The regional health service is about to tender for robot arms in its supply depots, and I want us in it. The arm stands beside the pickers without a fence, lifts small cartons from shelves and trays and checks them by camera. So it's a six-axis collaborative arm with a vacuum gripper and a smart camera, about 500 a year. They score price, compliance with ISO 10218-1 and ISO/TS 15066, and repair: a depot technician with hand tools must be able to swap any drive from a small stock of spares.

It carries 5 kg at 850 mm, gripper and camera included. Joints run at 180°/s and turn ±360°, the elbow at least ±150°. It repeats to 0.1 mm, because vial trays come next. Cartons weigh up to 1 kg, are leaky board, and have tops from 200 × 80 mm. The depots have no compressed air. Keep it under 30 kg, so two people can lift it. Expect cardboard dust and damp cloths: IP54. In an emergency stop neither arm nor carton may drop, and we must be able to free a trapped person with motor power off. Their stand has four M8 threads and, midway between them, two 8 mm pins, all on a 155 mm circle; the foot gets a 200 mm square. The tool face is ISO 9409-1-50-4-M6. Our cabinet supplies 48 V and CAN. Their camera is 88 × 50 × 42 mm and takes power and data over Ethernet from a switch at the stand.

Parts and assembly should stay under €9,000 without the camera. We have what any robot builder our size has: assembly benches, CNC mills and lathes, a paint booth. Outside we can call on sheet metal shops, foundries, forges, plastic and rubber moulders, extruders, grinders, heat treaters, platers, board assemblers and the usual drive suppliers.

# The design

## What 5 kg at 850 mm asks of each joint

I set the upper arm at 425 mm and the forearm at 392 mm. With the 110.7 mm wrist offset the last axis reaches 928 mm, so at 850 mm the elbow is still bent. The flange's farthest point from the shoulder axis is 425 + 392 + √(110.7² + 96.7²) = 964 mm.

- **Shoulder:** the load gives 5 × 9.81 × 0.964 = 47 N m. The links add about 79 N m on estimated masses, 126 N m in all.
- **Elbow:** the load gives 5 × 9.81 × (0.392 + 0.147) = 26 N m, and forearm and wrists some 20 more.
- **Base:** its axis is vertical, so it only accelerates the arm.
- **Wrist 1:** the load at the flange gives 5 × 9.81 × 0.147 = 7 N m, about 10 with the wrists' own weight.

## Choices that shape the arm

| Question | Chosen | Alternative | Why it loses |
|---|---|---|---|
| Where the links lie | forearm 148.4 mm beside the upper arm | both in one plane | tubes of 88 and 82 mm meet as the elbow folds; side by side, 63 mm stays between them |
| Joint sizes | two, three of each | a third size for the elbow | it would save mass, but adds a reducer, motor, pattern and spare |
| Gear | strain wave, 100:1 | planetary, 3 arcmin backlash | 0.8 mm of play at 928 mm, against 0.1 mm |
| Housings | sand cast | milled from solid | a 135 × 120 × 133 mm block weighs 5.8 kg, mostly chips |
| Vacuum | pump in the gripper | pump at the base, hose inside | a 6 mm hose beside a 4 mm wire bundle does not fit the wrist's 7.3 mm passage |

The elbow can turn ±165°, but a safety-rated limit in the controller stops it at ±150°. At ±165° the wrist 1 axis would be 112 mm from the shoulder axis, where housings of 60 and 42 mm radius only just pass; the cap over the base joint, whose edge stands about 72 mm from the shoulder axis, could be hit, and a hand crushed there. At the cap the limit leaves about 214 - 72 - 42 = 100 mm, barely enough for a hand, so the gap is to be measured with the elbow's overrun. The controller also keeps forearm, outer wrists and gripper off the rest of the arm; with the elbow folded, a cup stem can meet the base.

## Two drives, used six times

The large drive has a size 25 reducer, 110 mm across in a 120 mm housing. The small one has a size 14, 70 mm across in 84 mm. The flexspline is fixed and the circular spline turns, so the ratio is 101 and 180°/s means 30 × 101 = 3,030 rpm.

- **Large:** 1.7 N m × 101 × 0.73 efficiency = 125 N m rated, 204 peak. The brake holds 2 × 101 = 202 N m.
- **Small:** 14 N m rated, 36 peak; the motor alone could give 0.3 × 101 × 0.73 = 22. The brake holds 0.3 × 101 = 30 N m.

The reducer's crossed roller bearing carries the next link. Two ball bearings carry the rotor; snap rings fix the front one against the cam's thrust, and a wave spring loads the rear one. A tube that turns with the output runs through the hollow shaft, shields the wires and carries the output encoder ring. One read head reads both rings. At 19 bits a step is 0.012 mm at 964 mm. Contact is sensed from motor current and the two encoders; torque sensors would strain the price.

## Links that come apart with a hex key

Every link is joined by a spigot with 0.04 mm play, a dowel, an O-ring and radial countersunk screws: sixteen M4 or eight M3. At peak torque each M4 takes 204 / 0.053 / 16 = 241 N; the same moment as tilting puts 2 × 204 / (16 × 0.053) = 481 N on the worst one. The threads sit 0.1 mm nearer the mouth than the countersinks, so the heads draw the joint home. Rubber bands cover the screws.

The upper arm is a tube of 88 mm with a 5 mm wall. At 204 N m the plain tube sees 204,000 / 25,600 = 8 MPa, and about 3 × 8 = 24 MPa at its 8 mm socket hole, against some 60 MPa fatigue strength of A356-T6, so strength does not set its size.

| Pieces | Material | Process and what it asks |
|---|---|---|
| Base, housings, forearm elbow, arm tubes | aluminium A356, ordered as T6 | sand cast, machined, painted; cored walls of 4 to 7 mm |
| Caps, elbow cover | PC-ABS | injection moulded; draft in one direction |
| Bands; seam seals | EPDM; NBR | rubber moulded |
| Gaskets | foam | die cut |
| Output flanges | 7075-T6 | turned; strong short threads |
| Cable tubes; rotor shafts | C45; 42CrMo4 | turned, seal tracks hardened and ground |
| Motor sleeves, bearing plates, tool flange, adapter | 6061-T6 | turned |
| Encoder carriers, base cover, brackets | 5052-H32 | laser cut, brackets bent |
| Gripper plates; box | 6061-T6; 6063-T6 | laser cut; sawn from extrusion |
| Cable guides | acetal | moulded |
| Boards | FR4 | etched, assembled |

At 500 arms a year, patterns and small moulds pay; die-casting tools do not. Reducers, motors, brakes, bearings, shaft seals, encoders, pump, valve, cups and connectors are bought.

## Wires that twist, and a camera lead that must not wind up

Power and CAN run from board to board through the joints, clamped at mid-range. In a wrist, 360° falls on 99 mm between the bell mouths: 3,620°/m. I estimate that the fine-stranded wire bears about 3,950, so this needs a life test.

An outside camera lead would wind up on the five joints that turn ±360°. Its two pairs therefore run inside these and come out at four M8 sockets. The elbow is the only joint that it passes outside, with a 680 mm loop.

Three 48 V rails divide the work. One feeds the motors. One feeds brakes and gate drivers, and a release key can open single brakes with motor power off. The third feeds controllers and gripper and stays on in a stop.

## Holding leaky board

Four 32 mm cups stand 140 × 34 mm apart, 172 × 66 mm overall. If the board leaks 0.7 l/min per kPa, the 32 l/min pump settles near -27 kPa: 32 × (1 - 27/70) = 20 l/min against 19 leaking. Lifting is allowed from -25 kPa, where the 30 mm lips hold 71 N. With friction 0.5 and a factor of 2 that carries 71 × 0.5 / 2 / 9.81 = 1.8 kg at rest. I estimate 1.3 kg in a full swing and 0.8 kg if the brakes drop at full speed.

## Assembly and swapping a drive

Each motor is closed as a cartridge and screwed into its housing with the reducer from the output side. Encoder carrier and board follow through the slanted opening at the back. The encoder rings are set to a 0.6 mm gauge and locked, so no chain of tolerances enters the gap. Joints are tested, then joined from the base outward, with the bus plugged at each. Then the caps close, and gripper and camera go on last.

To swap a joint, the technician opens the cap, unplugs the bus, rolls back the bands and undoes the radial screws. The bus plugs do not pass the bore, so the contacts of one must come out of their housing first. At base and elbow the bus is also clamped behind the base cover or the elbow cover, and the base cover is reached only with the arm off its stand. Two kinds of spare joint cover all six places, apart from wire clips and brackets.

## Check against the brief

| Target | Verdict |
|---|---|
| 5 kg at 850 mm | not shown: 5 × 9.81 × 0.85 = 42 N m and up to 79 from the links make 121 against 125 rated, with the load centred at the flange, on estimated masses; at full stretch the shoulder needs 126 N m. The links are to be weighed; if the sum passes 125, they must get lighter or the drive stronger. The cups carry less than the arm |
| 180°/s; ±360°, elbow ±150° | speed not shown: it takes 3,030 rpm, but the large motor's 530 W at 1.7 N m mean 2,980, so both motors' curves at 48 V are to be checked. Angles met at the joints: ±360°, elbow ±165°, kept to ±150° by its safety-rated limit. The stand can block the shoulder's lowest positions; wire life to be tested |
| 0.1 mm repeatability | to be tested |
| 1 kg cartons | met by estimate in a full swing; board that leaks more than assumed may not be lifted, so the leak of the depots' cartons is to be measured |
| Nothing drops in a stop | arm: brakes hold 202 and 30 N m, against 126 at the shoulder and 15 at wrist 1. Carton: missed if brakes drop at full speed (0.8 kg); the normal stop slows the drives first. For 1 kg the cups must hold at least 71 / 0.8 = 89 N, so lifting may start only from -25 / 0.8 = -31 kPa. Larger lips would touch, 34 mm apart, so a stronger pump and its supply are to be worked out and tried in such a stop |
| Carton top 200 × 80 mm | met, 172 × 66 |
| No compressed air | met by the electric pump in the gripper |
| Under 30 kg | met by estimate, 23.4 kg with gripper and camera |
| Stand, 200 mm square | met, 173 mm foot on the 155 mm circle; the cable plug overhangs |
| Tool face | met: four M6 and a 6 mm pin on a 50 mm circle, 63 mm spigot, 31.5 mm recess |
| 48 V and CAN | the arm takes both; open until the cabinet is shown to split its 48 V into the three rails, each with its fuse |
| Camera | fits; its link through the inline plugs is to be tested |
| IP54 | missed at the gripper, whose box has three open 6 mm vents. They need splash-proof filters, but at 32 l/min the air leaves them at 6.3 m/s, too fast for a fine filter of their size; a larger one is to be worked out and its drag on the pump tested. Silicone sealant closes the joints of adapter, box and plates, and is renewed when they are opened. The arm is to be tested; a foam gasket seals its base cover, where bare metal would let dust and damp in |
| Freeing a person | provided by the release key, to be tested |
| ISO 10218-1, ISO/TS 15066 | missed while the camera's lead passes outside the elbow; the rest is to be tested. 180°/s at 964 mm is 3.0 m/s, too fast for a blow to a person, so beside people a safety-rated speed limit acts. Its value is to be worked out from the contact limits; it costs cycle time. This limit and the elbow's rely on one read head per joint, so it must be checked that no single fault in it can blind them |
| Drive swap with hand tools | provided for, but taking bus contacts out of a plug is fiddly; to be tried in a depot |
| €9,000 | not costed; two joint sizes, sand castings and no torque sensors serve it. Suppliers' prices must be in before we bid |

Two limits stay open:

- With the full 5 kg far beyond the flange and the tool tilted, wrist 1 needs up to 15 N m. It may pass through such poses but not hold them. The depots are to be asked whether they need such holds; if so, wrist 1 needs a larger reducer.
- There are no hard stops; the controller alone protects the wires. Its ±360° limits must therefore become safety-rated too. The release key must still work beyond them, to free a person; the wires are then to be checked.

The elbow's outside lead can snag and catch a picker, which I do not accept. Its pairs must run inside the elbow too, as in the shoulder's equal drive; that adds an inline plug, whose place over the elbow's board is to be worked out with the slack of the pairs.

The inside lead, the stronger grip and the filters are not yet in the model that follows. They and the safety-rated limits on speed and joint angles must all be in before the arm works beside the depots' pickers.

design.py (build123d, millimetres) builds the pieces and their assembly, and ends with product, the parts list, where each made piece names the folder of its shop programs. Its other words: bodies: what moves as one, the first standing still; joins: how the copies of a body hold; joints: a tree, each at 0 in the pose drawn; couples: gears, screws, belts and cables; order: each copy with the way it comes from, and how far; show: about six seconds of the product at work; stands: false if it is held, hung or bolted down; mounted: what a wall, door or bench holds; yearly: how many are made in a year; spec: the ratings, loads, sizes and flows of such a product; drives: what moves each axis; tools: tool points with their payload; unit: two parts of one bought reducer or screw; harnesses: wires and cables with their ends, holds and runs, cut to length. Part 1 of 3:

FILE: design.py
"""Six-axis collaborative arm, 5 kg at 850 mm, with a vacuum gripper and a camera."""

from functools import cache
from math import cos, degrees, radians, sin, tan
from types import SimpleNamespace

from build123d import *


# Distances between the axes
SHOULDER_HEIGHT = 169.2
SHOULDER_OFFSET = 148.4
UPPER_ARM_LENGTH = 425
FOREARM_LENGTH = 392
WRIST_OFFSET = 110.7
FLANGE_OFFSET = 96.7

SHOULDER_ANGLE = 14
ELBOW_ANGLE = 63
TOOL_ANGLE = -63
POSE = (0, SHOULDER_ANGLE, ELBOW_ANGLE, 90 - SHOULDER_ANGLE - ELBOW_ANGLE, 90, TOOL_ANGLE)

# Threads and fits
PITCH = {2: 0.4, 3: 0.5, 4: 0.7, 5: 0.8, 6: 1, 8: 0.5, 20: 1.5}  # M8 and M20 are the fine threads of the sockets
CLEARANCE = {2: 2.4, 3: 3.4, 4: 4.5, 6: 6.6, 8: 9}
COUNTERSUNK = {2: 4.48, 3: 6.7, 4: 8.95}  # across the head
SUNK = 0.25  # a countersunk head below a round face
PILOT_PLAY = 0.04  # off a spigot's diameter
BOND_PLAY = 0.06  # off a bonded diameter
PRESS = 0.01  # on a pressed diameter of ground steel
SOFT_PRESS = 1.015  # the ribbed stem of a plastic part, over its hole
LEAD_IN = 0.5
EDGE = 0.3

# Base, shoulder and elbow joints. A housing's origin is where its axes cross: the drive lies along Z, the port along X.
# Heights of the drive's parts count from the seam at its output into the housing.
LARGE = SimpleNamespace(
    name="Large", d=120, offset=SHOULDER_OFFSET, bend=63, port=75, band=11.5,
    slant=42, window=(64, 47), cap_screws=(50, 31), cap_key=0, cap_crown=220, cap_edge=12,
    cap=[(42, -4, 10, 74, 53.5), (10, -11, 64, 42, 43)],  # tilt, x, z, half length, half width
    # port and output flange
    spigot=106, spigot_length=13, throat=84, port_screw=4, port_screws=16, port_screw_at=5.8, port_thread=8.1,
    dowel_circle=94, cord=1.5, groove=(103.5, -11.4, 2), seam_seal=115.5,
    # size 25 hat-type strain wave unit
    reducer=110, ring_circle=102, ring_screws=12, ring_face=5, spline=85, spline_circle=77, spline_screws=16, spline_span=(-6, 4),
    screw=4, counterbore=(8, 4.2), flexspline=62, race=88, brim=(25, 28),
    spline_ring=(65, 1.5), brim_ring=(90, 1.5),  # the O-rings that shut its grease room: bore and cord
    # shaft, bearings 6806 and motor
    tube=(17, 22), shaft_bore=23, shaft_end=28, flat=13, cam_top=9, bearing=(30, 42, 7), seal=(30, 37, 4), tube_seal=(22, 30, 4), hub=50,
    snap=(1.5, 2.3), snap_grooves=(29, 43.2),  # Seeger snap rings SW 30 and SB 42: thickness and width, diameters of their grooves
    plate=3, flange=3, sleeve=82, stator=(53, 78, 32), rotor=(33, 52), spring=1.5, lip=1.5,
    nest=4,  # the rear end winding reaches this far over the rear bearing
    plate_screw=(5, 0.7),  # length, and its head below the bearing plate's face
    # brake, encoders, tail bearing F6704 and drive board
    post_circle=70, brake=62, square=(33, 40), tracks=(36, 50), tail=(20, 27, 4), board=82, board_hole=16,
    # the bus: radius of the cable guides' flare, bore of the clamp, and its direction and distance from the axis
    guide_bend=6, clamp=4.8, clamp_at=(50, 23),
)

# The three wrist joints
SMALL = SimpleNamespace(
    name="Small", d=84, offset=WRIST_OFFSET, bend=44, port=55, band=10,
    slant=45, window=(46, 33), cap_screws=(35, 24), cap_key=2, cap_crown=60, cap_edge=12,
    cap=[(45, -3, 3, 54.5, 38.5), (13, -12, 52, 27, 29.5)],
    # port and output flange
    spigot=72, spigot_length=11, throat=54, port_screw=3, port_screws=8, port_screw_at=5.2, port_thread=7.2,
    dowel_circle=62, cord=1, groove=(70.4, -9.5, 1.3), seam_seal=79.5,
    # size 14 hat-type strain wave unit
    reducer=70, ring_circle=64, ring_screws=8, ring_face=4, spline=50, spline_circle=44, spline_screws=8, spline_span=(-5, 1),
    screw=3, counterbore=(6, 3.2), flexspline=36, race=53, brim=(16, 18.5),
    spline_ring=(37, 0.8), brim_ring=(55, 1),
    # shaft, bearings 6803 and motor
    tube=(8, 12), shaft_bore=12.5, shaft_end=16, flat=7.4, cam_top=7, bearing=(17, 26, 5), seal=(17, 23, 3), tube_seal=(12, 18, 3), hub=31,
    snap=(1.2, 1.75), snap_grooves=(16.3, 26.8),  # Seeger snap rings SW 17 and SB 26
    plate=2, flange=2.5, sleeve=54, stator=(30, 50, 16), rotor=(19, 29), spring=1, lip=1, nest=0,
    plate_screw=(4, 0.15),
    # brake, encoders, tail bearing F6700 and drive board
    post_circle=45, brake=38, square=(19.5, 23.5), tracks=(26, 37), tail=(10, 15, 4), board=55, board_hole=9,
    # the bus
    guide_bend=4.5, clamp=4, clamp_at=(90, 16.5),
)

GEAR_RATIO = 101
BRAKE_FLANGE = 3
BRAKE_HEIGHT = 13
POST_LENGTH = 22
SPACER_LENGTH = 5
CARRIER_THICKNESS = 2
BOARD_THICKNESS = 1.6
END_WINDING = 4
LEAD_ANGLES = {"motor": 210, "brake": 330, "encoder": 30}  # where the leads rise to the drive board
LEAD_HOLE = 5

for j in (LARGE, SMALL):
    j.seam = j.offset - j.port  # from the crossing of the axes to the output seam
    j.sleeve_face = j.brim[1] + j.plate
    j.shoulder = j.sleeve_face + j.flange
    j.front_seat = j.shoulder - 1 - j.bearing[2]
    j.rear_seat = j.shoulder + j.stator[2] + 1 - j.nest
    j.back = j.rear_seat + j.bearing[2] + j.spring + j.lip
    j.stack = (j.shoulder + END_WINDING, j.shoulder + j.stator[2] - END_WINDING)
    j.shaft_top = j.back + BRAKE_HEIGHT + 4
    j.carrier = j.back + BRAKE_FLANGE + POST_LENGTH
    j.board_at = j.carrier + CARRIER_THICKNESS + SPACER_LENGTH
    j.passage = max(j.sleeve, j.board) + 2  # the drive's way in, machined through shoulder ring and cap lugs

# Housings, caps and bands
WALL = 4
FULLNESS = 3  # of the bend's outer corner; 2 would be a plain pipe bend
SEAM_GAP = 0.5
SHOULDER_RING = 9
PORT_FLOOR = 4.5
LUG = (9, 10)  # width and depth under each cap screw
BAND_THICKNESS = 2
BAND_STRETCH = 0.02  # a band is drawn as moulded, its bore this much under its collar
SEAM_SEAL_SEAT = 4  # its floor, from the seam
SEAM_GROOVE = (2, 0.75)  # the seal's rim snaps into it: width, and depth behind the housing's mouth
SEAM_SEAL_PRESS = (1, 0.3)  # the rim as moulded, over the groove's diameter and over its width
SEAM_LIP = 0.5  # the lip is drawn as moulded; the next link's collar bends it back this far
CAP_WALL = 2.4
CAP_WELL = 6.4
CAP_LAND = 0.8  # off the sharp tip
CAP_BOSS = 9
GASKET = 1.5  # closed-cell foam, drawn unsqueezed
GASKET_WIDTH = 5.5
GATE_ROOM = 0.8  # the gasket's tips stand back from the cap's gate
CAP_STOP = (5.2, 1)  # a collar under each screw bears on the housing and leaves the gasket two thirds
COVER = (68, 48, 9, 4)  # the elbow cover's top: half length, half width, height, edge radius
CAP_SEATS = (4, 24)  # height of the screw heads far from the port and near it
DOWEL = (3, 8)

# Base
FOOT = (173, 12)
FOOT_BOLT_CIRCLE = 155
BASE_WALL = 7
BASE_HEIGHT = SHOULDER_HEIGHT - LARGE.seam
BASE_RECESS = (132, 4)
BASE_COVER = (131, 1.5, 124)  # diameter, thickness, screw circle
BASE_GASKET = (111, 118, 118.5)  # bore, diameter, and the step it lies in, which leaves it two thirds under the cover
BASE_SOCKET_HEIGHT = 42
BASE_SOCKET_SEAT = 59
BASE_LINK_AT = (65, 180, -150)  # the camera's Ethernet socket: its height, round the base, and its lead's heading

# Arm tubes
UPPER_ARM_D = 88
FOREARM_D = 82
TUBE_WALL = 5
CUFF = 6  # the straight rim of a flare
FLARE = 19
FLARE_BLENDS = (12, 25)  # radii at the cuff and at the tube
CLIP_SCREWS = (49, 62, 75)  # below the elbow's port, on both sides of the upper arm
# Sockets and clips of the green Ethernet lead: along the tube, round it, and the lead's heading
UPPER_LINK_AT, UPPER_CLIP_AT = (124, 155, 10), (140, -115, 190)
FORE_LINK_AT, FORE_CLIP_AT = (230, 10, 90), (247, 138, -55)

# Tool flange, ISO 9409-1-50-4-M6
TOOL_D = 81
TOOL_LENGTH = FLANGE_OFFSET - SMALL.seam
TOOL_ROOM = (56, 28)
ISO_SPIGOT = (63, 6)
ISO_RECESS = (31.5, 6)
ISO_CIRCLE = 50
ISO_PIN = 6
TOOL_SIDE_AT = 23.5  # button and socket, from the seam
TOOL_SIDE_SEAT = 38.5
TOOL_LINK_AT = (150, 140)  # the camera's socket: round the flange, and its lead's heading
BUTTON = (19, 11)
TOOL_BOARD = (54, 34, 38)  # diameter, width, between its screws

# Gripper: heights count down from the tool flange's face
ADAPTER_HEIGHT = 7
ADAPTER_PILOT = (25, 4)  # into the top plate
PLATE = 5
BOX = (110, 80, 60)
BOX_WALL = 2.5
BOX_CORNER = 5
BOX_SOCKET_AT = (-8, 42)  # across, and below the box's top
CUPS = (140, 34)
CUP_PLATE = (160, 54)
CUP = (32, 24)
CUP_LIP = 132
CAMERA = (88, 50, 42)
CAMERA_AT = (72, 26)  # out to its back, and down to its middle
BRACKET = (80, 32)  # width, and the drop of its leg behind the camera
BRACKET_LAP = 14  # of its foot on the top plate
BRACKET_SHEET = 3  # also its inner bend radius
CAMERA_SCREWS = (28, 14)
BRACKET_SCREWS = 66
CAMERA_LEAD = 5.5
LEAD_CLIP_AT = (22, 27, 25)  # on the box's end: across, below its top, and the lead's slope
PUMP = (86, 38, 50)
PUMP_AT = (0, 17)
PUMP_SCREWS = 64
VALVE = (40, 16, 26)
VALVE_AT = (0, -12)  # over the manifold
VALVE_SCREWS = 30
HOSE_LEVEL = 96
BOX_TOP = ADAPTER_HEIGHT + PLATE
BOX_BOTTOM = BOX_TOP + BOX[2]

UP = (Align.CENTER, Align.CENTER, Align.MIN)
DOWN = (Align.CENTER, Align.CENTER, Align.MAX)


def outline(*corners):
    """A half section as (radius, z) points, from corners (diameter, z) or (diameter, z, chamfer)."""
    spots, points = [Vector(c[0] / 2, c[1]) for c in corners], []
    for k, corner in enumerate(corners):
        sides = (spots[k - 1], spots[(k + 1) % len(spots)])
        points += [spots[k] + (side - spots[k]).normalized() * corner[2] for side in sides] if corner[2:] else [spots[k]]
    return [(p.X, p.Y) for p in points]


def section(points, blends=()):
    """blends: the corners that are rounded, as (diameter, z, radius)."""
    with BuildSketch(Plane.XZ) as half:
        Polygon(*points, align=None)
        for d, z, radius in blends:
            fillet(half.vertices().sort_by_distance((d / 2, z))[0], radius)
    return half.sketch


def ring(bore, d, z0, z1, *chamfer):
    return outline((bore, z0, *chamfer), (d, z0, *chamfer), (d, z1, *chamfer), (bore, z1, *chamfer))


def turned(points, blends=()):
    with BuildPart() as part:
        revolve(section(points, blends), Axis.Z)
    return part.part


def circle_of(d, count, z=0, start=0, down=False):
    """Places on a bolt circle, looking up or down."""
    return [Rot(Z=start + k * 360 / count) * Pos(d / 2, 0, z) * Rot(X=180 * down) for k in range(count)]


def radial(radius, z, angle):
    """A place on a cylinder, looking outward."""
    return Rot(Z=angle) * Pos(radius, 0, z) * Rot(Y=90)


def corners_of(length, width, z=0, down=False):
    return [Pos(x * length / 2, y * width / 2, z) * Rot(X=180 * down) for x in (-1, 1) for y in (-1, 1)]


def drill(places, d, depth):
    """Holes into the part that is being built, from just above each place."""
    with Locations(*[place * Pos(Z=0.01) for place in places]):
        Cylinder(d / 2, depth + 0.01, align=DOWN, mode=Mode.SUBTRACT)


def headed(radius, z, angle, heading):
    """A place on a cylinder, turned so that a lead leaves it along Y."""
    return radial(radius, z, angle) * Rot(Z=heading)


def spot_face(places, d, height):
    with Locations(*places):
        Cylinder(d / 2, height, align=UP, mode=Mode.SUBTRACT)


def countersink(places, size, sunk=SUNK):
    radius = COUNTERSUNK[size] / 2 + sunk + 0.1
    with Locations(*[place * Pos(Z=0.1) for place in places]):
        Cone(1, radius, radius - 1, align=DOWN, mode=Mode.SUBTRACT)


def tap_drill_depth(size, depth):
    return depth + 2 * PITCH[size]


def tap(places, size, depth):
    """Blind threads, with the core hole running on below them."""
    drill(places, size, depth)
    drill(places, size - PITCH[size], tap_drill_depth(size, depth))


# ---- Ports. Each is a collar under a rubber band; it takes the spigot of an output flange or of an arm tube.
# A port's origin is the middle of its mouth and Z points out of it.
# The spigot's O-ring goes in greased, over a shallow lead-in and past screw holes whose edges are broken

PORT_LEAD_IN = (1.5, 20)  # length and angle
DRAW = 0.1  # the threads lie this much nearer the mouth than the countersinks, so the heads draw the spigot onto the port's floor
DOWEL_DEPTH = 4.5
DOWEL_SLIP = DOWEL[0] + 0.1  # its hole in the port


def collar(j):
    return j.d - 2 * BAND_THICKNESS


def port_screw_places(j, d, draw=0):
    return [radial(d / 2, draw - j.port_screw_at, (k + 0.5) * 360 / j.port_screws) for k in range(j.port_screws)]


def port_screw_heads(j):
    return port_screw_places(j, collar(j) - 2 * (SUNK - DRAW), DRAW)


def dowel_place(j):
    return Pos(j.dowel_circle / 2, 0, -j.spigot_length)


def side_port(j):
    return Plane((j.port, 0, 0), x_dir=(0, 0, 1), z_dir=(1, 0, 0)).location


def end_port(j):
    return Plane((0, 0, -j.port), x_dir=(-1, 0, 0), z_dir=(0, 0, -1)).location


def port_corners(j, mouth=0):
    """A port's bore, from its mouth to its floor."""
    length, angle = PORT_LEAD_IN
    return [(j.spigot + 2 * length * tan(radians(angle)), mouth), (j.spigot, mouth - length), (j.spigot, mouth - j.spigot_length)]


def bore_port(j, at):
    add(at * turned(outline((0, 0), *port_corners(j), (0, -j.spigot_length))), mode=Mode.SUBTRACT)


def drill_port(j, at):
    seats = [at * place for place in port_screw_places(j, collar(j))]
    countersink(seats, j.port_screw)
    drill(seats, j.port_screw + 0.2, (collar(j) - j.spigot) / 2 + 1)
    drill([at * dowel_place(j)], DOWEL_SLIP, DOWEL_DEPTH)


def spigot_corners(j):
    """A spigot with its O-ring groove, from its tip to the port's mouth."""
    d, (root, low, width) = j.spigot - PILOT_PLAY, j.groove
    return [(d, -j.spigot_length, LEAD_IN), (d, low), (root, low), (root, low + width), (d, low + width)]


def drill_spigot(j, at, depth=None):
    tap([at * place for place in port_screw_places(j, j.spigot, DRAW)], j.port_screw, depth or j.port_thread)
    drill([at * dowel_place(j) * Rot(X=180)], DOWEL[0], DOWEL_DEPTH + 1.5)


# ---- Housings

def slant(j):
    """The face that the cap sits on."""
    return Pos(j.cap[0][1], 0, j.cap[0][2]) * Rot(Y=-j.slant)


def lug_places(j):
    """On a wrist the pair near the port is set apart, so that the cap screws on one way only."""
    x, y = j.cap_screws
    return [Pos(end * x + key, side * (y - key)) for end, key in ((-1, 0), (1, j.cap_key)) for side in (-1, 1)]


def ring_screw_places(j, z):
    return circle_of(j.ring_circle, j.ring_screws, z, 180 / j.ring_screws, down=True)


def motor_dowel_place(j, z):
    """Between two ring screws; it clocks bearing plate, motor sleeve and housing."""
    return Rot(Z=360 / j.ring_screws) * Pos(j.ring_circle / 2, 0, z) * Rot(X=180)


@cache
def bend(radius, centre):
    """A quarter bend from the barrel to the port, through sections that fan round its inner corner."""
    with BuildPart() as part:
        for angle in range(0, 91, 9):
            c, s = cos(radians(angle)), sin(radians(angle))
            stretch = (c ** FULLNESS + s ** FULLNESS) ** (-1 / FULLNESS)
            middle = (centre * (1 - stretch * c), 0, centre * (stretch * s - 1))
            with BuildSketch(Plane(middle, x_dir=(c, 0, -s), z_dir=(s, 0, c))):
                Ellipse(radius * max(stretch, 1), radius)
        loft()
    return part.part


def window(j):
    """The opening under a cap, with a lug for each screw."""
    with BuildSketch() as opening:
        Ellipse(*j.window)
        add(lugs(j, LUG[0]), mode=Mode.SUBTRACT)
    return opening.sketch


def lugs(j, width):
    with BuildSketch() as sketch:
        for place in lug_places(j):
            p = place.position
            outward = Vector(p.X / j.window[0] ** 2, p.Y / j.window[1] ** 2).normalized()
            SlotCenterPoint(p + outward * 10, p, width)
    return sketch.sketch


def housing_room(j, floor):
    """What the core leaves hollow between the port, the window and the height floor."""
    with BuildPart() as room:
        add(bend(j.d / 2 - WALL, j.bend))
        split(bisect_by=Plane(slant(j)).offset(-WALL), keep=Keep.BOTTOM)
        split(bisect_by=Plane.YZ.offset(j.port - j.spigot_length - PORT_FLOOR), keep=Keep.BOTTOM)
        extrude(slant(j) * lugs(j, LUG[0]), -LUG[1], mode=Mode.SUBTRACT)
        extrude(slant(j) * Pos(Z=-WALL - 1) * window(j), WALL + 4)
        split(bisect_by=Plane.XY.offset(floor), keep=Keep.TOP)
        with Locations(side_port(j)):
            Cylinder(j.throat / 2, j.spigot_length + PORT_FLOOR, align=DOWN)
    return room.part


def housing_body(j, barrel, above=0):
    """The outside between the two bands, cut off on the slant."""
    with BuildPart() as body:
        add(bend(j.d / 2, j.bend))
        split(bisect_by=Plane(slant(j)).offset(above), keep=Keep.BOTTOM)
        with Locations(Pos(Z=-j.bend)):
            Cylinder(j.d / 2, barrel - j.bend, align=DOWN)
        with Locations(Pos(X=j.bend) * Rot(Y=90)):
            Cylinder(j.d / 2, j.port - j.band - j.bend, align=UP)
    return body.part


def ring_top(j):
    return j.shoulder - j.seam + SHOULDER_RING


LUG_THREAD = 6.5
RING_THREAD = 12
MOTOR_DOWEL_SLIP = DOWEL[0] + 0.2  # its holes in housing and bearing plate


def seam_groove(j):
    """Diameter, from and to."""
    return j.seam_seal, SEAM_SEAL_SEAT - SEAM_GROOVE[0], SEAM_SEAL_SEAT


def barrel_corners(j):
    """The barrel's bore from its mouth to the shoulder, in heights from the seam."""
    (root, low, high), mouth = seam_groove(j), j.seam_seal - 2 * SEAM_GROOVE[1]
    return [(mouth + 2 * EDGE, SEAM_GAP), (mouth, SEAM_GAP + EDGE), (mouth, low), (root, low), (root, high), (j.reducer, high, LEAD_IN),
            (j.reducer, j.shoulder), (j.passage, j.shoulder, LEAD_IN)]


def housing(j):
    top = j.seam + j.d / 2
    seat = outline((0, SEAM_GAP), *barrel_corners(j), (j.passage, top), (0, top))
    with BuildPart() as part:
        add(housing_body(j, j.seam - SEAM_GAP))
        with Locations(side_port(j)):
            Cylinder(collar(j) / 2, j.band, align=DOWN)
        add(housing_room(j, ring_top(j)), mode=Mode.SUBTRACT)
        revolve(Pos(Z=-j.seam) * section(seat), Axis.Z, mode=Mode.SUBTRACT)
        bore_port(j, side_port(j))
        drill_port(j, side_port(j))
        tap(ring_screw_places(j, j.shoulder - j.seam), j.screw, RING_THREAD)
        drill([motor_dowel_place(j, j.shoulder - j.seam)], MOTOR_DOWEL_SLIP, DOWEL_DEPTH)
        tap([slant(j) * place for place in lug_places(j)], 3, LUG_THREAD)
    return part.part


def make_large_housing():
    return housing(LARGE)


def make_small_housing():
    return housing(SMALL)


def elbow_room():
    depth = LARGE.spigot_length + PORT_FLOOR
    with BuildPart() as room:
        add(housing_room(LARGE, depth - LARGE.port))
        with Locations(end_port(LARGE)):
            Cylinder(LARGE.throat / 2, depth, align=DOWN)
    return room.part


def make_forearm_elbow():
    j = LARGE
    with BuildPart() as part:
        add(housing_body(j, j.port - j.band))
        with Locations(side_port(j), end_port(j)):
            Cylinder(collar(j) / 2, j.band, align=DOWN)
        add(elbow_room(), mode=Mode.SUBTRACT)
        for port in (side_port(j), end_port(j)):
            bore_port(j, port)
            drill_port(j, port)
        tap([slant(j) * place for place in lug_places(j)], 3, LUG_THREAD)
    return part.part


# ---- Caps. Their rim lies on z = 0 and they leave the mould along Z.

def cap_dome(j, wall=0):
    """The cap's outside, or with a wall the room under it."""
    places = [slant(j).inverse() * Pos(x, 0, z) * Rot(Y=-tilt) for tilt, x, z, _, _ in j.cap]
    with BuildPart() as dome:
        for place, (*_, length, width) in zip(places, j.cap):
            with BuildSketch(place):
                Ellipse(length - 1.25 * wall, width - wall)
        loft()
        with Locations(places[-1] * Pos(Z=-j.cap_crown - 0.5) * Rot(Y=-90)):
            Sphere(j.cap_crown - wall, rotation=(0, 0, 180), mode=Mode.INTERSECT)
        fillet(dome.faces().filter_by(GeomType.SPHERE)[0].edges(), j.cap_edge - wall)
    return dome.part


def cover_dome(wall=0):
    length, width, height, edge = COVER
    with BuildPart() as dome:
        with BuildSketch():
            Ellipse(LARGE.cap[0][3] - 1.25 * wall, LARGE.cap[0][4] - 1.2 * wall)
        with BuildSketch(Plane.XY.offset(height - wall)):
            Ellipse(length - wall / 2, width - wall / 2)
        loft()
        fillet(dome.faces().sort_by(Axis.Z)[-1].edges(), edge - wall)
    return dome.part


def cap_seats(j, heights):
    """Where the screw heads bear: the pair far from the port, then the pair near it."""
    return [place * Pos(Z=heights[place.position.X > 0]) for place in lug_places(j)]


def cap_outside(j, dome, seats):
    with BuildPart() as outside:
        add(dome)
        split(bisect_by=Plane.YZ.offset(CAP_LAND - j.cap[0][3]), keep=Keep.TOP)
        with Locations(*seats):
            Cone(CAP_WELL / 2, CAP_WELL / 2 + 0.5, 30, align=UP, mode=Mode.SUBTRACT)
        with Locations(*[(seat.position.X, seat.position.Y) for seat in seats]):
            Cone(CAP_STOP[0] / 2 - 0.05, CAP_STOP[0] / 2, CAP_STOP[1], align=DOWN)
    return outside.part


def cap_inside(j, room, seats):
    """The room less four bosses that are webbed to the wall, and the screw holes."""
    with BuildPart() as inside:
        add(room)
        extrude(Pos(Z=-1) * lugs(j, CAP_BOSS), 50, taper=-0.6, mode=Mode.SUBTRACT)
        for seat in seats:
            with Locations(seat):
                Cone(1.6 + 0.01 * (seat.position.Z + CAP_STOP[1]), 1.6, seat.position.Z + CAP_STOP[1], align=DOWN)
    return inside.part


def cap(j, dome, room, seats):
    with BuildPart() as part:
        add(cap_outside(j, dome, seats))
        add(cap_inside(j, room, seats), mode=Mode.SUBTRACT)
    return part.part


def make_large_cap():
    return cap(LARGE, cap_dome(LARGE), cap_dome(LARGE, CAP_WALL), cap_seats(LARGE, CAP_SEATS))


def make_small_cap():
    return cap(SMALL, cap_dome(SMALL), cap_dome(SMALL, CAP_WALL), cap_seats(SMALL, CAP_SEATS))


def make_elbow_cover():
    return cap(LARGE, cover_dome(), cover_dome(CAP_WALL), cap_seats(LARGE, CAP_SEATS[:1] * 2))


def gasket(j):
    length, width = j.cap[0][3] - CAP_LAND, j.cap[0][4] - 0.3
    with BuildSketch() as opening:
        Ellipse(length - GASKET_WIDTH, width - GASKET_WIDTH)
        add(lugs(j, LUG[0] + 1), mode=Mode.SUBTRACT)
    with BuildPart() as part:
        with BuildSketch():
            Ellipse(length, width)
            Rectangle(2 * (length - GATE_ROOM), j.d, mode=Mode.INTERSECT)
            add(opening.sketch, mode=Mode.SUBTRACT)
            with Locations(*lug_places(j)):
                Circle(CAP_STOP[0] / 2, mode=Mode.SUBTRACT)
        extrude(amount=GASKET)
    return part.part


def make_large_gasket():
    return gasket(LARGE)


def make_small_gasket():
    return gasket(SMALL)


def band_outline(j):
    bore = collar(j) * (1 - BAND_STRETCH)
    return outline((bore, -j.band), (j.d, -j.band, EDGE), (j.d, 0, EDGE), (bore, 0))


def make_large_band():
    return turned(band_outline(LARGE))


def make_small_band():
    return turned(band_outline(SMALL))


# ---- Base and arm tubes

BASE_PORT = Pos(Z=BASE_HEIGHT)
BASE_SOCKET = radial(BASE_SOCKET_SEAT, BASE_SOCKET_HEIGHT, 180)
BASE_SOCKET_SPOT = 28
BASE_LINK = headed(BASE_SOCKET_SEAT, *BASE_LINK_AT)
M8_SPOT = 13
BASE_BOLTS = circle_of(FOOT_BOLT_CIRCLE, 4, FOOT[1], 45)  # the foot's top is turned, as a seat for ISO 7089 washers M8
FOOT_BLEND = 6
BASE_DOWELS = circle_of(FOOT_BOLT_CIRCLE, 2, 0, 90, down=True)
BASE_DOWEL = 8
BASE_COVER_SCREWS = circle_of(BASE_COVER[2], 4, BASE_RECESS[1], 45, down=True)
BASE_ROOM = LARGE.d - 2 * BASE_WALL
BASE_FLARE = 4  # the draft of the wall, on the diameter
BASE_EARTH = Rot(Z=215) * Pos(LARGE.throat / 2 + 4, 0, BASE_HEIGHT - LARGE.spigot_length - BASE_WALL) * Rot(X=180)
EARTH_TAG = 0.8  # the toothed ring terminal under the earth screw


def base_outline():
    j, top, floor = LARGE, BASE_HEIGHT, BASE_HEIGHT - LARGE.spigot_length
    return outline(
        (BASE_RECESS[0], 0), (FOOT[0], 0, LEAD_IN), (FOOT[0], FOOT[1], 1), (j.d + BASE_FLARE, FOOT[1], FOOT_BLEND), (j.d, top - j.band),
        (collar(j), top - j.band), (collar(j), top), (j.spigot, top, LEAD_IN), (j.spigot, floor), (j.throat, floor), (j.throat, floor - BASE_WALL),
        (BASE_ROOM, floor - BASE_WALL, 3), (BASE_ROOM + BASE_FLARE, BASE_RECESS[1] + CAP_STOP[1]),
        (BASE_GASKET[2], BASE_RECESS[1] + CAP_STOP[1]), (BASE_GASKET[2], BASE_RECESS[1]), BASE_RECESS)


def make_base():
    with BuildPart() as part:
        revolve(section(base_outline()), Axis.Z)
        drill_port(LARGE, BASE_PORT)
        drill(BASE_BOLTS, CLEARANCE[8], FOOT[1])
        drill(BASE_DOWELS, BASE_DOWEL, FOOT[1] + 1)
        tap(BASE_COVER_SCREWS, 3, 6)
        spot_face([BASE_SOCKET], BASE_SOCKET_SPOT, 5)
        drill([BASE_SOCKET], 20, 10)
        spot_face([BASE_LINK], M8_SPOT, 5)
        drill([BASE_LINK], 8, 10)
        drill([BASE_EARTH], 4, BASE_WALL)
    return part.part


def make_base_gasket():
    return turned(ring(*BASE_GASKET[:2], 0, GASKET))


def make_base_cover():
    with BuildPart() as part:
        with BuildSketch():
            Circle(BASE_COVER[0] / 2)
            with PolarLocations(BASE_COVER[2] / 2, 4, 45):
                Circle(CLEARANCE[3] / 2, mode=Mode.SUBTRACT)
        extrude(amount=BASE_COVER[1])
    return part.part


UPPER_TUBE = UPPER_ARM_LENGTH - 2 * LARGE.port
FORE_TUBE = FOREARM_LENGTH - LARGE.port - SMALL.port
WRIST_END_BORE = 50


def far_end(corners, length):
    return [(d, length - z, *rest) for d, z, *rest in reversed(corners)]


def flare_blends(d):
    return [(LARGE.d, CUFF + 2, FLARE_BLENDS[0]), (d, CUFF + FLARE + 2, FLARE_BLENDS[1])]


UPPER_ARM_BLENDS = [*flare_blends(UPPER_ARM_D), *far_end(flare_blends(UPPER_ARM_D), UPPER_TUBE)]
FOREARM_BLENDS = flare_blends(FOREARM_D)


def flared_end(d):
    """Inside and outside of a tube's flared end, from the plain bore round to the plain tube."""
    j, bore = LARGE, d - 2 * TUBE_WALL
    return [(bore, CUFF + FLARE), (j.d - 3 * WALL, CUFF + 1), (j.d - 3 * WALL, WALL + 1), (bore, WALL + 1, 2), (bore, -j.spigot_length),
            *spigot_corners(j), (j.spigot - PILOT_PLAY, 0.2), (j.d, 0.2), *[corner[:2] for corner in flare_blends(d)]]


def upper_arm_outline():
    return outline(*flared_end(UPPER_ARM_D), *far_end(flared_end(UPPER_ARM_D), UPPER_TUBE))


def forearm_outline():
    j = SMALL
    wrist_end = [(FOREARM_D - 2 * TUBE_WALL, 12), (WRIST_END_BORE, 0), (WRIST_END_BORE, -j.spigot_length),
                 *spigot_corners(j), (j.spigot - PILOT_PLAY, 0.2), (FOREARM_D, 0.2)]
    return outline(*flared_end(FOREARM_D), *far_end(wrist_end, FORE_TUBE))


def far_port(length):
    return Pos(Z=length) * Rot(X=180)


CLIP_PLACES = [radial(UPPER_ARM_D / 2, UPPER_TUBE - below, angle) for angle in (0, 180) for below in CLIP_SCREWS]
UPPER_LINK, UPPER_CLIP = (headed(UPPER_ARM_D / 2, *place) for place in (UPPER_LINK_AT, UPPER_CLIP_AT))
FORE_LINK, FORE_CLIP = (headed(FOREARM_D / 2, *place) for place in (FORE_LINK_AT, FORE_CLIP_AT))


def make_upper_arm():
    with BuildPart() as part:
        revolve(section(upper_arm_outline(), UPPER_ARM_BLENDS), Axis.Z)
        drill_spigot(LARGE, Pos())
        drill_spigot(LARGE, far_port(UPPER_TUBE))
        countersink(CLIP_PLACES, 3)
        drill([*CLIP_PLACES, UPPER_CLIP], 3, TUBE_WALL + 1)
        drill([UPPER_LINK], 8, TUBE_WALL + 1)
    return part.part


def make_forearm():
    with BuildPart() as part:
        revolve(section(forearm_outline(), FOREARM_BLENDS), Axis.Z)
        drill_spigot(LARGE, Pos())
        drill_spigot(SMALL, far_port(FORE_TUBE))
        drill([FORE_CLIP], 3, TUBE_WALL + 1)
        drill([FORE_LINK], 8, TUBE_WALL + 1)
    return part.part


# ---- Drives, all. Origin on the axis at the output seam, Z into the housing.

TUBE_STOP = BOARD_THICKNESS  # the lip in the output flange: the cable tube is seated on it, and a cable guide snaps into it
TUBE_MOUTH = (2.2, 3)  # the tube widens so much, over this length, round the guide's barb
SHAFT_FRONT = -1  # the shaft ends inside the cam, behind the seal that runs on the cable tube
SNAP_PLAY = 0.1  # in the width of a snap ring's groove
FLAT_RUN_OUT = 1  # between a flat and its shoulder
BRAKE_HUB = (0.5, 6.5)  # from the back of the motor sleeve
ENCODER_WEB = 0.8  # the top of the motor ring's, above the end of the rotor shaft
ENCODER_GAP = 0.6
ENCODER_TRACKS = 3  # their face, above the end of the rotor shaft
ENCODER_SETTING = 1  # the travel under the output ring, for setting its gap
FACE_GROOVES = {0.8: (1.1, 0.6), 1: (1.35, 0.75), 1.5: (2.1, 1.15)}  # width and depth by the O-ring's cord: squeezed a quarter, filled to three quarters


def spline_screw_places(j, z):
    return circle_of(j.spline_circle, j.spline_screws, z, 180 / j.spline_screws, down=True)


def post_places(j, z):
    return circle_of(j.post_circle, 3, z, 60)


def brake_screw_places(j, z):
    return circle_of(j.post_circle, 3, z)


def lead_place(j, lead, z):
    return Rot(Z=LEAD_ANGLES[lead]) * Pos(j.post_circle / 2 - 1, 0, z)


def plate_screw_places(j, z):
    """They hold the bearing plate on the motor sleeve against the wave spring."""
    return circle_of(j.ring_circle, 4, z, down=True)


def face_groove(bore, cord, face, inward):
    width, depth = FACE_GROOVES[cord]
    return section(ring(bore, bore + 2 * width, face, face + inward * depth))


def face_ring_place(cord, face, inward):
    return Pos(Z=face + inward * FACE_GROOVES[cord][1] / 2)


# Behind the base's and the elbow's output a bracket holds the bus on the axis
CABLE_BRACKET = (28, 22, 45)  # from the axis to the end of its foot, width, height
CABLE_BRACKET_SHEET = 2  # also its inner bend radius
CABLE_BRACKET_SCREWS = [Pos(23.5, y) * Rot(X=180) for y in (-6, 6)]
CABLE_BRACKET_THREAD = 4.8
CLAMP_POST = 10
CLAMP = (6, 1, 6.5)  # width, strap, and from its screw to the middle of its eye
BRACKET_POST = Pos(CLAMP_POST + CLAMP[1] + LARGE.clamp / 2, -CLAMP[2], 5 - CABLE_BRACKET[2]) * Rot(Y=-90) * Rot(Z=90)


# The large flange, of 7075, takes shorter screws than the cast tubes, so the drill's point stops short of the circular spline's pilot
LARGE_FLANGE_THREAD = 6.8


def flange_thread(j):
    return LARGE_FLANGE_THREAD if j is LARGE else j.port_thread


def output_flange_outline(j):
    tip, floor = -j.spigot_length, j.spline_span[0]
    return outline((j.board_hole, tip, EDGE), *spigot_corners(j), (j.spigot - PILOT_PLAY, 0, EDGE), (j.spline + PILOT_PLAY, 0, LEAD_IN),
                   (j.spline + PILOT_PLAY, floor), (j.tube[1], floor, LEAD_IN), (j.tube[1], tip + TUBE_STOP), (j.board_hole, tip + TUBE_STOP))


def output_flange(j):
    with BuildPart() as part:
        revolve(section(output_flange_outline(j)), Axis.Z)
        revolve(face_groove(*j.spline_ring, j.spline_span[0], -1), Axis.Z, mode=Mode.SUBTRACT)
        drill(spline_screw_places(j, -j.spigot_length), CLEARANCE[j.screw], j.spigot_length)
        drill(spline_screw_places(j, -j.spigot_length), *j.counterbore)
        drill_spigot(j, Pos(), flange_thread(j))
        if j is LARGE:
            tap([Pos(Z=-j.spigot_length) * place for place in CABLE_BRACKET_SCREWS], 3, CABLE_BRACKET_THREAD)
    return part.part


def make_cable_bracket():
    """An angle of sheet: its foot lies under z = 0 and its leg hangs beside the axis."""
    (reach, width, height), t = CABLE_BRACKET, CABLE_BRACKET_SHEET
    leg = BRACKET_POST.position.X + t / 2
    with BuildPart() as part:
        with BuildSketch(Plane.XZ):
            with BuildLine():
                FilletPolyline((reach, -t / 2), (leg, -t / 2), (leg, -height), radius=1.5 * t)
            trace(line_width=t)
        extrude(amount=width / 2, both=True)
        drill([*[place * Pos(Z=t) for place in CABLE_BRACKET_SCREWS], BRACKET_POST], CLEARANCE[3], t)
    return part.part


def tube_shoulder(j):
    """Where the tail begins, on which the output encoder ring slides."""
    return j.shaft_top + ENCODER_WEB + ENCODER_GAP - ENCODER_SETTING


def cable_tube_outline(j):
    bore, d, tail, z0, z1 = j.tube[0], j.tube[1] - BOND_PLAY, j.tail[0] + PRESS, TUBE_STOP - j.spigot_length, j.carrier + CARRIER_THICKNESS + 2
    return outline((bore + TUBE_MOUTH[0], z0), (d, z0, EDGE), (d, tube_shoulder(j), EDGE), (tail, tube_shoulder(j)), (tail, z1, EDGE), (bore, z1, EDGE),
                   (bore, z0 + TUBE_MOUTH[1]))


GUIDE_FLARE = 60  # degrees of its bell mouth
GUIDE_WALL = 0.8
GUIDE_BARB = (0.28, 2, 3)  # height, length and width of its two barbs
GUIDE_SLOT = 4  # splits the stem into two legs that spring, each with one barb
GUIDE_SHOULDER = 1.2


def guide_mouth(j):
    """Bore, diameter of the mouth and height of a cable guide."""
    bore, angle = j.board_hole - 0.1 - 2 * GUIDE_WALL, radians(GUIDE_FLARE)
    return bore, bore + 2 * j.guide_bend * (1 - cos(angle)), j.guide_bend * sin(angle)


def cable_guide(j):
    """A bell mouth at each end of the cable tube keeps the wires off its edges and gives them their bend radius. It snaps into the hole under z = 0."""
    (bore, mouth, height), (barb, nose, width), neck = guide_mouth(j), GUIDE_BARB, -BOARD_THICKNESS
    stem, rim = bore + 2 * GUIDE_WALL, mouth + 2 * GUIDE_WALL
    with BuildPart() as part:
        with BuildSketch(Plane.XZ):
            with BuildLine():
                Polyline(*outline((mouth, height), (rim, height, EDGE), (rim, height - 1), (stem + 2 * GUIDE_SHOULDER, 0), (stem, 0), (stem, neck),
                                  (stem + 2 * barb, neck), (stem - barb, neck - nose), (bore, neck - nose), (bore, 0)))
                TangentArc((bore / 2, 0), (mouth / 2, height), tangent=(0, 1))
            make_face()
        revolve(axis=Axis.Z)
        with BuildSketch(Plane.XY.offset(neck)):
            Circle(rim / 2)
            Circle(stem / 2, mode=Mode.SUBTRACT)
            Rectangle(rim, width, mode=Mode.SUBTRACT)
        extrude(amount=-nose, mode=Mode.SUBTRACT)
        with BuildSketch():
            Rectangle(GUIDE_SLOT, rim)
        extrude(amount=neck - nose, mode=Mode.SUBTRACT)
    return part.part


def snap_groove(j, in_bore):
    """Diameter, from and to. The two snap rings fix the front bearing against the cam's thrust: one on the shaft, one in the bearing plate."""
    width = j.snap[0] + SNAP_PLAY
    start = j.front_seat + j.bearing[2] if in_bore else j.front_seat - width
    return j.snap_grooves[in_bore], start, start + width


def rotor_shaft_outline(j):
    journal, collar_d, seat, end = j.bearing[0] + PRESS, j.rotor[0] + 3, j.rotor[0] - BOND_PLAY, j.shaft_end - PILOT_PLAY
    front, hub, (root, low, high) = j.front_seat + j.bearing[2], j.back + BRAKE_HUB[0], snap_groove(j, False)
    return outline(
        (j.shaft_bore, SHAFT_FRONT, EDGE), (end, SHAFT_FRONT, EDGE), (end, j.cam_top), (journal, j.cam_top, EDGE),
        (journal, low), (root, low), (root, high), (journal, high),
        (journal, front), (seat, front), (seat, j.stack[0] - 2), (collar_d, j.stack[0] - 2), (collar_d, j.stack[0]), (seat, j.stack[0]),
        (seat, j.rear_seat, EDGE), (journal, j.rear_seat), (journal, hub, EDGE), (end, hub), (end, j.shaft_top, EDGE), (j.shaft_bore, j.shaft_top, EDGE))


def shaft_flats(j):
    """From and to of the flats that drive the cam, and the brake hub with the encoder ring."""
    return (SHAFT_FRONT, j.cam_top - FLAT_RUN_OUT), (j.back + BRAKE_HUB[0] + FLAT_RUN_OUT, j.shaft_top)


def rotor_shaft(j):
    with BuildPart() as part:
        revolve(section(rotor_shaft_outline(j)), Axis.Z)
        for z0, z1 in shaft_flats(j):
            with Locations((j.flat, 0, z0)):
                Box(3, j.shaft_end, z1 - z0, align=(Align.MIN, Align.CENTER, Align.MIN), mode=Mode.SUBTRACT)
    return part.part


def seal_seat(j):
    return j.front_seat - 2.5 - j.seal[2]


def tube_seal_seat(j):
    return j.spline_span[0] + 0.5


def bearing_plate_outline(j):
    nose, pilot, (root, low, high) = seal_seat(j) - j.lip, j.stator[1] - PILOT_PLAY, snap_groove(j, True)
    return outline(
        (j.bearing[0] + 2, nose), (j.hub, nose, 1), (j.hub, j.brim[1]), (j.reducer - PILOT_PLAY, j.brim[1], EDGE), (j.reducer - PILOT_PLAY, j.sleeve_face, EDGE),
        (pilot, j.sleeve_face), (pilot, low, EDGE), (j.stator[0], low), (j.stator[0], low + 3, EDGE), (j.bearing[1], low + 3, EDGE),
        (j.bearing[1], high), (root, high), (root, low), (j.bearing[1], low), (j.bearing[1], j.front_seat), (j.seal[1], j.front_seat, EDGE),
        (j.seal[1], seal_seat(j)), (j.bearing[0] + 2, seal_seat(j)))


def bearing_plate(j):
    with BuildPart() as part:
        revolve(section(bearing_plate_outline(j)), Axis.Z)
        revolve(face_groove(*j.brim_ring, j.brim[1], 1), Axis.Z, mode=Mode.SUBTRACT)
        drill(ring_screw_places(j, j.brim[1]), CLEARANCE[j.screw], j.plate)
        drill(plate_screw_places(j, j.brim[1]), CLEARANCE[2], j.plate)
        countersink(plate_screw_places(j, j.brim[1]), 2, j.plate_screw[1])
        drill([motor_dowel_place(j, j.brim[1])], MOTOR_DOWEL_SLIP, j.plate)
    return part.part


def winding_room(j):
    """Inner and outer diameter of the room for the rear end winding."""
    return j.stator[0] - 2, j.stator[1] - 1.4


def motor_sleeve_outline(j):
    relief, spring_seat = winding_room(j)[1], j.back - j.lip
    return outline(
        (j.stator[1], j.sleeve_face, LEAD_IN), (j.reducer - PILOT_PLAY, j.sleeve_face, EDGE), (j.reducer - PILOT_PLAY, j.shoulder, LEAD_IN),
        (j.sleeve, j.shoulder), (j.sleeve, j.back, LEAD_IN), (j.bearing[0] + 3, j.back), (j.bearing[0] + 3, spring_seat), (j.bearing[1] + PRESS, spring_seat),
        (j.bearing[1] + PRESS, j.rear_seat, EDGE), (relief, j.rear_seat), (relief, j.stack[1]), (j.stator[1], j.stack[1]))


def motor_sleeve(j):
    with BuildPart() as part:
        revolve(section(motor_sleeve_outline(j)), Axis.Z)
        if j.nest:
            revolve(section(ring(*winding_room(j), j.rear_seat, j.rear_seat + j.nest)), Axis.Z, mode=Mode.SUBTRACT)
        drill(ring_screw_places(j, j.sleeve_face), CLEARANCE[j.screw], j.flange)
        drill(plate_screw_places(j, j.sleeve_face), 2, j.flange)
        drill([motor_dowel_place(j, j.sleeve_face)], DOWEL[0], j.flange)
        drill(post_places(j, j.back) + brake_screw_places(j, j.back), 3, j.back - j.rear_seat)
        drill([lead_place(j, "motor", j.back)], LEAD_HOLE, j.back - j.rear_seat)
    return part.part


def seam_seal_outline(j):
    """A rubber ring, pinched dry in the groove behind the housing's mouth; its greased lip leans outward and runs on the face of the next link's collar."""
    (groove, low, high), (over, pinch) = seam_groove(j), SEAM_SEAL_PRESS
    d, root = groove + over, low - pinch
    bore = d - 6
    return outline((bore, high), (bore, root), (bore + 2.2, -SEAM_LIP), (bore + 3.9, 0.4 - SEAM_LIP), (bore + 2.1, root), (d, root), (d, high, EDGE))


NOTCH = 7
TIE_SLOT = (3.2, 1.6, 3)  # length, width, and from the carrier's rim
POST_HOLE = 3.2
READER = (10, 16, 4.4)
READER_SCREWS = [Pos(Y=-5.5), Pos(Y=5.5)]
READER_PINS = [Pos(-2.5, 0), Pos(3, 2)]
READER_PIN = (2, 1.8)
READER_PIN_HOLE = READER_PIN[0] + 0.03  # reamed with the tail bearing's seat
# Pin 1 of the large board's Micro-Fit 43045-1200 sockets, whose mouths look along Y, and their pegs
BUS_SOCKETS = [Pos(-16, 27.5) * Rot(Z=-90), Pos(15.5, 7.5) * Rot(Z=-90)]
BUS_PEGS = [Pos(2.16, 4.32), Pos(12.86, 4.32)]


def notched_disc(j, hole):
    """The outline that the encoder carrier and the drive board share, notched for the leads."""
    with BuildSketch() as disc:
        Circle(j.board / 2)
        Circle(hole / 2, mode=Mode.SUBTRACT)
        with Locations(*post_places(j, 0)):
            Circle(1.6, mode=Mode.SUBTRACT)
        with Locations(*[Rot(Z=angle) * Pos(j.board / 2 - 1, 0) for angle in LEAD_ANGLES.values()]):
            Circle(NOTCH / 2, mode=Mode.SUBTRACT)
    return disc.sketch


def tail_seat(j):
    return j.tail[1] + BOND_PLAY


def clamp_post_place(j, z):
    """Its X points to the clamp's eye."""
    angle, radius = j.clamp_at
    return Rot(Z=angle) * Pos(radius + CLAMP[2], 0, z) * Rot(Z=180)


def reader_place(j):
    return Rot(Z=LEAD_ANGLES["encoder"]) * Pos(j.tracks[0] / 2 + 1.5, 0)


def reader_screw_places(j, z):
    return [reader_place(j) * place * Pos(Z=z) for place in READER_SCREWS]


def reader_pin_places(j, z):
    return [reader_place(j) * place * Pos(Z=z) for place in READER_PINS]


def encoder_carrier(j):
    with BuildPart() as part:
        extrude(notched_disc(j, tail_seat(j)), CARRIER_THICKNESS)
        drill(reader_screw_places(j, CARRIER_THICKNESS), CLEARANCE[2], CARRIER_THICKNESS)
        drill(reader_pin_places(j, CARRIER_THICKNESS), READER_PIN_HOLE, CARRIER_THICKNESS)
        with BuildSketch(Pos(X=j.board / 2 - TIE_SLOT[2])):
            SlotOverall(*TIE_SLOT[:2], rotation=90)
        extrude(amount=CARRIER_THICKNESS, mode=Mode.SUBTRACT)
    return part.part


def drive_board(j):
    with BuildPart() as part:
        extrude(notched_disc(j, j.board_hole), BOARD_THICKNESS)
        drill([clamp_post_place(j, BOARD_THICKNESS)], POST_HOLE, BOARD_THICKNESS)
        if j is LARGE:
            drill([place * peg * Pos(Z=BOARD_THICKNESS) for place in BUS_SOCKETS for peg in BUS_PEGS], 3, BOARD_THICKNESS)
    return part.part


# Bought parts of a drive: their teeth, balls, rollers, windings and springs are left out
# So are the seals between a reducer's own rings and in its output bearing, which come with it

RACE_THREAD = 9


def female(places, size, depth):
    return [{"male": False, "d": size, "pitch": PITCH[size], "from": p.position, "to": (p * Pos(Z=-depth)).position} for p in places]


def raceway(j, play):
    middle, d = (j.ring_face + j.brim[0]) / 2, j.race + play
    return [(d, middle - 2.5), (d + 5, middle), (d, middle + 2.5)]


def outer_race(j):
    with BuildPart() as part:
        revolve(section(outline((j.race + 0.1, j.ring_face), *raceway(j, 0.1), (j.race + 0.1, j.brim[0]),
                                (j.reducer - PILOT_PLAY, j.brim[0]), (j.reducer - PILOT_PLAY, j.ring_face, EDGE))), Axis.Z)
        drill(ring_screw_places(j, j.ring_face), CLEARANCE[j.screw], j.brim[1])
    return part.part


def inner_race(j):
    top, bore = j.brim[0] - 0.5, j.flexspline + 2
    with BuildPart() as part:
        revolve(section(outline((j.race, j.spline_span[1], EDGE), *raceway(j, 0), (j.race, top), (bore, top), (bore, j.spline_span[1]))), Axis.Z)
        tap(spline_screw_places(j, j.spline_span[1]), j.screw, RACE_THREAD)
    return part.part

def circular_spline(j):
    with BuildPart() as part:
        revolve(section(ring(j.flexspline + 0.2, j.spline, *j.spline_span, EDGE)), Axis.Z)
        drill(spline_screw_places(j, j.spline_span[0]), CLEARANCE[j.screw], j.brim[0])
    return part.part


def flexspline(j):
    mouth, skin, web, rim = j.spline_span[0] + 0.5, 0.5, j.brim[1] - 0.5, j.race + 1
    with BuildPart() as part:
        revolve(section(outline(
            (j.flexspline - 2 * skin, mouth), (j.flexspline, mouth), (j.flexspline, web - skin), (rim, web - skin), (rim, j.brim[0]),
            (j.reducer - PILOT_PLAY, j.brim[0]), (j.reducer - PILOT_PLAY, j.brim[1], EDGE), (rim, j.brim[1]), (rim, web), (j.flexspline - 2 * skin, web))), Axis.Z)
        drill(ring_screw_places(j, j.brim[0]), CLEARANCE[j.screw], j.brim[1])
    return part.part


def bore_with_flat(j, z0, z1):
    with BuildSketch(Plane.XY.offset(z0)) as bore:
        Circle(j.shaft_end / 2)
        with Locations((j.flat + 0.05 + j.shaft_end / 2, 0)):
            Rectangle(j.shaft_end, j.shaft_end, mode=Mode.SUBTRACT)
    extrude(bore.sketch, z1 - z0, mode=Mode.SUBTRACT)


def wave_generator(j):
    """The cam in its flexible ball bearing, with a hub for the shaft and a seat for the tube's seal."""
    z0, z1, d, hub = tube_seal_seat(j), j.spline_span[1] + 1, j.flexspline - 1.2, j.shaft_end + 6
    with BuildPart() as part:
        revolve(section(outline((0, z0), (d - 7, z0), (d - 7, z0 + 1), (d - 2, z0 + 1), (d - 2, z0), (d, z0), (d, z1), (d - 2, z1), (d - 2, z1 - 1),
                                (d - 7, z1 - 1), (d - 7, z1), (hub, z1), (hub, j.cam_top, EDGE), (0, j.cam_top))), Axis.Z)
        bore_with_flat(j, z0, j.cam_top)
        drill([Pos(Z=j.cam_top)], j.shaft_end, FLAT_RUN_OUT + EDGE)
        drill([Pos(Z=z0) * Rot(X=180)], *j.tube_seal[1:])
    return part.part


def stator(j):
    (bore, d, length), (z0, z1) = j.stator, j.stack
    return turned(outline((bore + 2, j.shoulder), (d - 2.4, j.shoulder, 1), (d - 2.4, z0), (d - BOND_PLAY, z0), (d - BOND_PLAY, z1, 0.2), (d - 2.4, z1),
                          (d - 2.4, j.shoulder + length), (bore + 2, j.shoulder + length), (bore + 2, z1), (bore, z1), (bore, z0), (bore + 2, z0)))


def rotor(j):
    return turned(ring(*j.rotor, *j.stack, EDGE))


def bearing_ring(sizes, outer):
    bore, d, width = sizes
    track = bore + (d - bore) / 3 + 0.1 * outer
    seat = d if outer else bore
    return turned(outline((seat, 0, EDGE), (track, 0), (track, width / 2 - 1), (track + 2, width / 2), (track, width / 2 + 1), (track, width), (seat, width, EDGE)))


TAIL_FLANGE = (1.5, 0.8)  # on the diameter, and thickness


def tail_place(j):
    return Pos(Z=j.carrier + CARRIER_THICKNESS + TAIL_FLANGE[1] - j.tail[2])


def tail_outer_ring(j):
    _, d, width = j.tail
    with BuildPart() as part:
        add(bearing_ring(j.tail, outer=True))
        revolve(section(ring(d - 1, d + TAIL_FLANGE[0], width - TAIL_FLANGE[1], width)), Axis.Z)
    return part.part


def snap_ring(j, in_bore):
    (root, low, high), (thickness, width) = snap_groove(j, in_bore), j.snap
    points = ring(root - 2 * width, root, low, low + thickness) if in_bore else ring(root, root + 2 * width, high - thickness, high)
    with BuildPart() as part:
        revolve(section(points), Axis.Z, 335 if in_bore else 350)
    return part.part


def lip_seal(shaft, d, width):
    """Its lip looks down, toward the grease."""
    lip = shaft - 0.2
    return turned(outline((d + 0.1, 0, EDGE), (d + 0.1, width), (lip + 1.5, width), (lip, 1), (lip, 0.4), (lip + 1.6, 0.4), (lip + 3, width - 1), (d - 2, width - 1), (d - 2, 0)))


def wave_spring(j):
    """Its waves are left out: a flat ring 0.2 higher than its gap"""
    return turned(ring(j.bearing[1] - 4, j.bearing[1] - 0.6, 0, j.spring + 0.2))


BRAKE_DISC = (3.3, 5.3)


def brake_body(j):
    bore, room, (z0, z1), roof = j.shaft_end + 2, j.square[1] + 1.5, BRAKE_DISC, BRAKE_HUB[1] + 0.7
    with BuildPart() as part:
        revolve(section(outline((room, 0), (j.sleeve - 1, 0), (j.sleeve - 1, BRAKE_FLANGE), (j.brake, BRAKE_FLANGE), (j.brake, BRAKE_HEIGHT, LEAD_IN), (bore, BRAKE_HEIGHT),
                                (bore, roof), (room, roof), (room, z1 + 0.3), (j.brake - 3, z1 + 0.3), (j.brake - 3, z0 - 0.3), (room, z0 - 0.3))), Axis.Z)
        drill(post_places(j, BRAKE_FLANGE) + brake_screw_places(j, BRAKE_FLANGE), CLEARANCE[3], BRAKE_FLANGE)
        drill([lead_place(j, "motor", BRAKE_FLANGE) * Pos(X=2)], 9, BRAKE_FLANGE)
    return part.part


def brake_square(j, play=0):
    flats, corners = j.square
    with BuildSketch() as square:
        Rectangle(flats + play, flats + play)
        Circle(corners / 2 + 4 * play, mode=Mode.INTERSECT)
    return square.sketch


def brake_hub(j):
    """Bonded on the shaft's flat; the disc floats on its square."""
    z0, z1 = BRAKE_HUB
    with BuildPart() as part:
        extrude(Pos(Z=z0) * brake_square(j), z1 - z0)
        bore_with_flat(j, z0, z1)
        drill([Pos(Z=z0) * Rot(X=180)], j.shaft_end, FLAT_RUN_OUT + EDGE)
    return part.part


def brake_disc(j):
    with BuildPart() as part:
        revolve(section(ring(0, j.brake - 4, *BRAKE_DISC)), Axis.Z)
        extrude(brake_square(j, PILOT_PLAY), BRAKE_HEIGHT, mode=Mode.SUBTRACT)
    return part.part


# Both encoder rings slide on their seats. Once the carrier is screwed down, each is drawn up against a gauge of ENCODER_GAP under the reader
# and locked by its set screw, so no other part's length enters the gap.
# Their origin is at the end of the rotor shaft.
SET_SCREW = (2, 4)
SET_SCREW_ANGLE = 135
ENCODER_HUB = 3.4


def set_screw_places(j):
    """On the motor ring's hub and on the output ring's."""
    return [radial(d / 2 + SET_SCREW[1], z, SET_SCREW_ANGLE)
            for d, z in ((j.shaft_end - PILOT_PLAY, -ENCODER_HUB / 2), (j.tail[0] + PRESS, ENCODER_TRACKS + ENCODER_HUB / 2))]


def motor_encoder_ring(j):
    (inner, d), hub = j.tracks, j.shaft_end - PILOT_PLAY + 2 * SET_SCREW[1]
    with BuildPart() as part:
        revolve(section(outline((0, -ENCODER_HUB), (hub, -ENCODER_HUB), (hub, -0.5), (d, -0.5, EDGE), (d, ENCODER_TRACKS), (inner + 2, ENCODER_TRACKS),
                                (inner + 2, ENCODER_WEB), (0, ENCODER_WEB))), Axis.Z)
        bore_with_flat(j, -ENCODER_HUB, ENCODER_WEB)
        drill(set_screw_places(j)[:1], SET_SCREW[0], SET_SCREW[1] + 1)
    return part.part


def output_encoder_ring(j):
    bore, hub, seat, top = j.tail[0] + 2 * PRESS, j.tail[0] + 2 * SET_SCREW[1], ENCODER_WEB + ENCODER_GAP, ENCODER_TRACKS + ENCODER_HUB
    with BuildPart() as part:
        revolve(section(outline((bore, seat, EDGE), (j.tracks[0], seat, EDGE), (j.tracks[0], ENCODER_TRACKS), (hub, ENCODER_TRACKS), (hub, top), (bore, top))), Axis.Z)
        drill(set_screw_places(j)[1:], SET_SCREW[0], SET_SCREW[1] + 1)
    return part.part


def clamp_eye(bore):
    """From the foot of a clamp post to the middle of the clamp's eye."""
    return Pos(CLAMP[2], 0, CLAMP_POST + CLAMP[1] + bore / 2)


def make_cable_clamp(bore):
    """A P-clip, drawn shut by its screw at the origin; the wires run along Y."""
    width, strap, reach = CLAMP
    with BuildPart() as part:
        with BuildSketch(Plane.XZ):
            with Locations((-width / 2, 0)):
                Rectangle(reach + width / 2, 2 * strap, align=Align.MIN)
            with Locations((reach, strap + bore / 2)):
                Circle(bore / 2 + strap)
                Circle(bore / 2, mode=Mode.SUBTRACT)
        extrude(amount=width / 2, both=True)
        drill([Pos(Z=2 * strap)], POST_HOLE, 2 * strap)
    return part.part


BRIDGE = 240  # the direction in which the three half bridges lie under a drive board
TRANSISTOR = 1.1
LARGE.pad, SMALL.pad = (23.6, 14, 22), (15.3, 8, 15)  # radius of its middle, width, length


def gap_pad(j):
    """It carries the bridge's heat into the encoder carrier; 5 thick and drawn squeezed"""
    with BuildPart() as part:
        with Locations(Rot(Z=BRIDGE) * Pos(X=j.pad[0])):
            Box(*j.pad[1:], SPACER_LENGTH - TRANSISTOR, align=UP)
    return part.part


EDGE_GUARD = (8, 1.8, 0.4)  # length, reach of its legs, wall


def edge_guard(j):
    """A piece of U-shaped edging on the encoder carrier's rim, where the bus is tied to it."""
    length, legs, wall = EDGE_GUARD
    arc = degrees(2 * length / j.board)
    with BuildPart() as part:
        revolve(Rot(Z=-arc / 2) * section(ring(j.board - 2 * legs, j.board + 2 * wall, -wall, CARRIER_THICKNESS + wall, EDGE)), Axis.Z, arc)
        Cylinder(j.board / 2, CARRIER_THICKNESS, rotation=(0, 0, 180), align=UP, mode=Mode.SUBTRACT)
    return part.part


def make_encoder_reader():
    with BuildPart() as part:
        Box(*READER, align=DOWN)
        fillet(part.edges().filter_by(Axis.Z), 1)
        drill(READER_SCREWS, 2, READER[2])
        with Locations(*READER_PINS):
            Cylinder(READER_PIN[0] / 2, READER_PIN[1], align=UP)
        chamfer(part.edges().group_by(Axis.Z)[-1], EDGE)
    return part.part


# The made pieces of both drive sizes

def make_large_output_flange():
    return output_flange(LARGE)


def make_small_output_flange():
    return output_flange(SMALL)


def make_large_cable_tube():
    return turned(cable_tube_outline(LARGE))


def make_small_cable_tube():
    return turned(cable_tube_outline(SMALL))
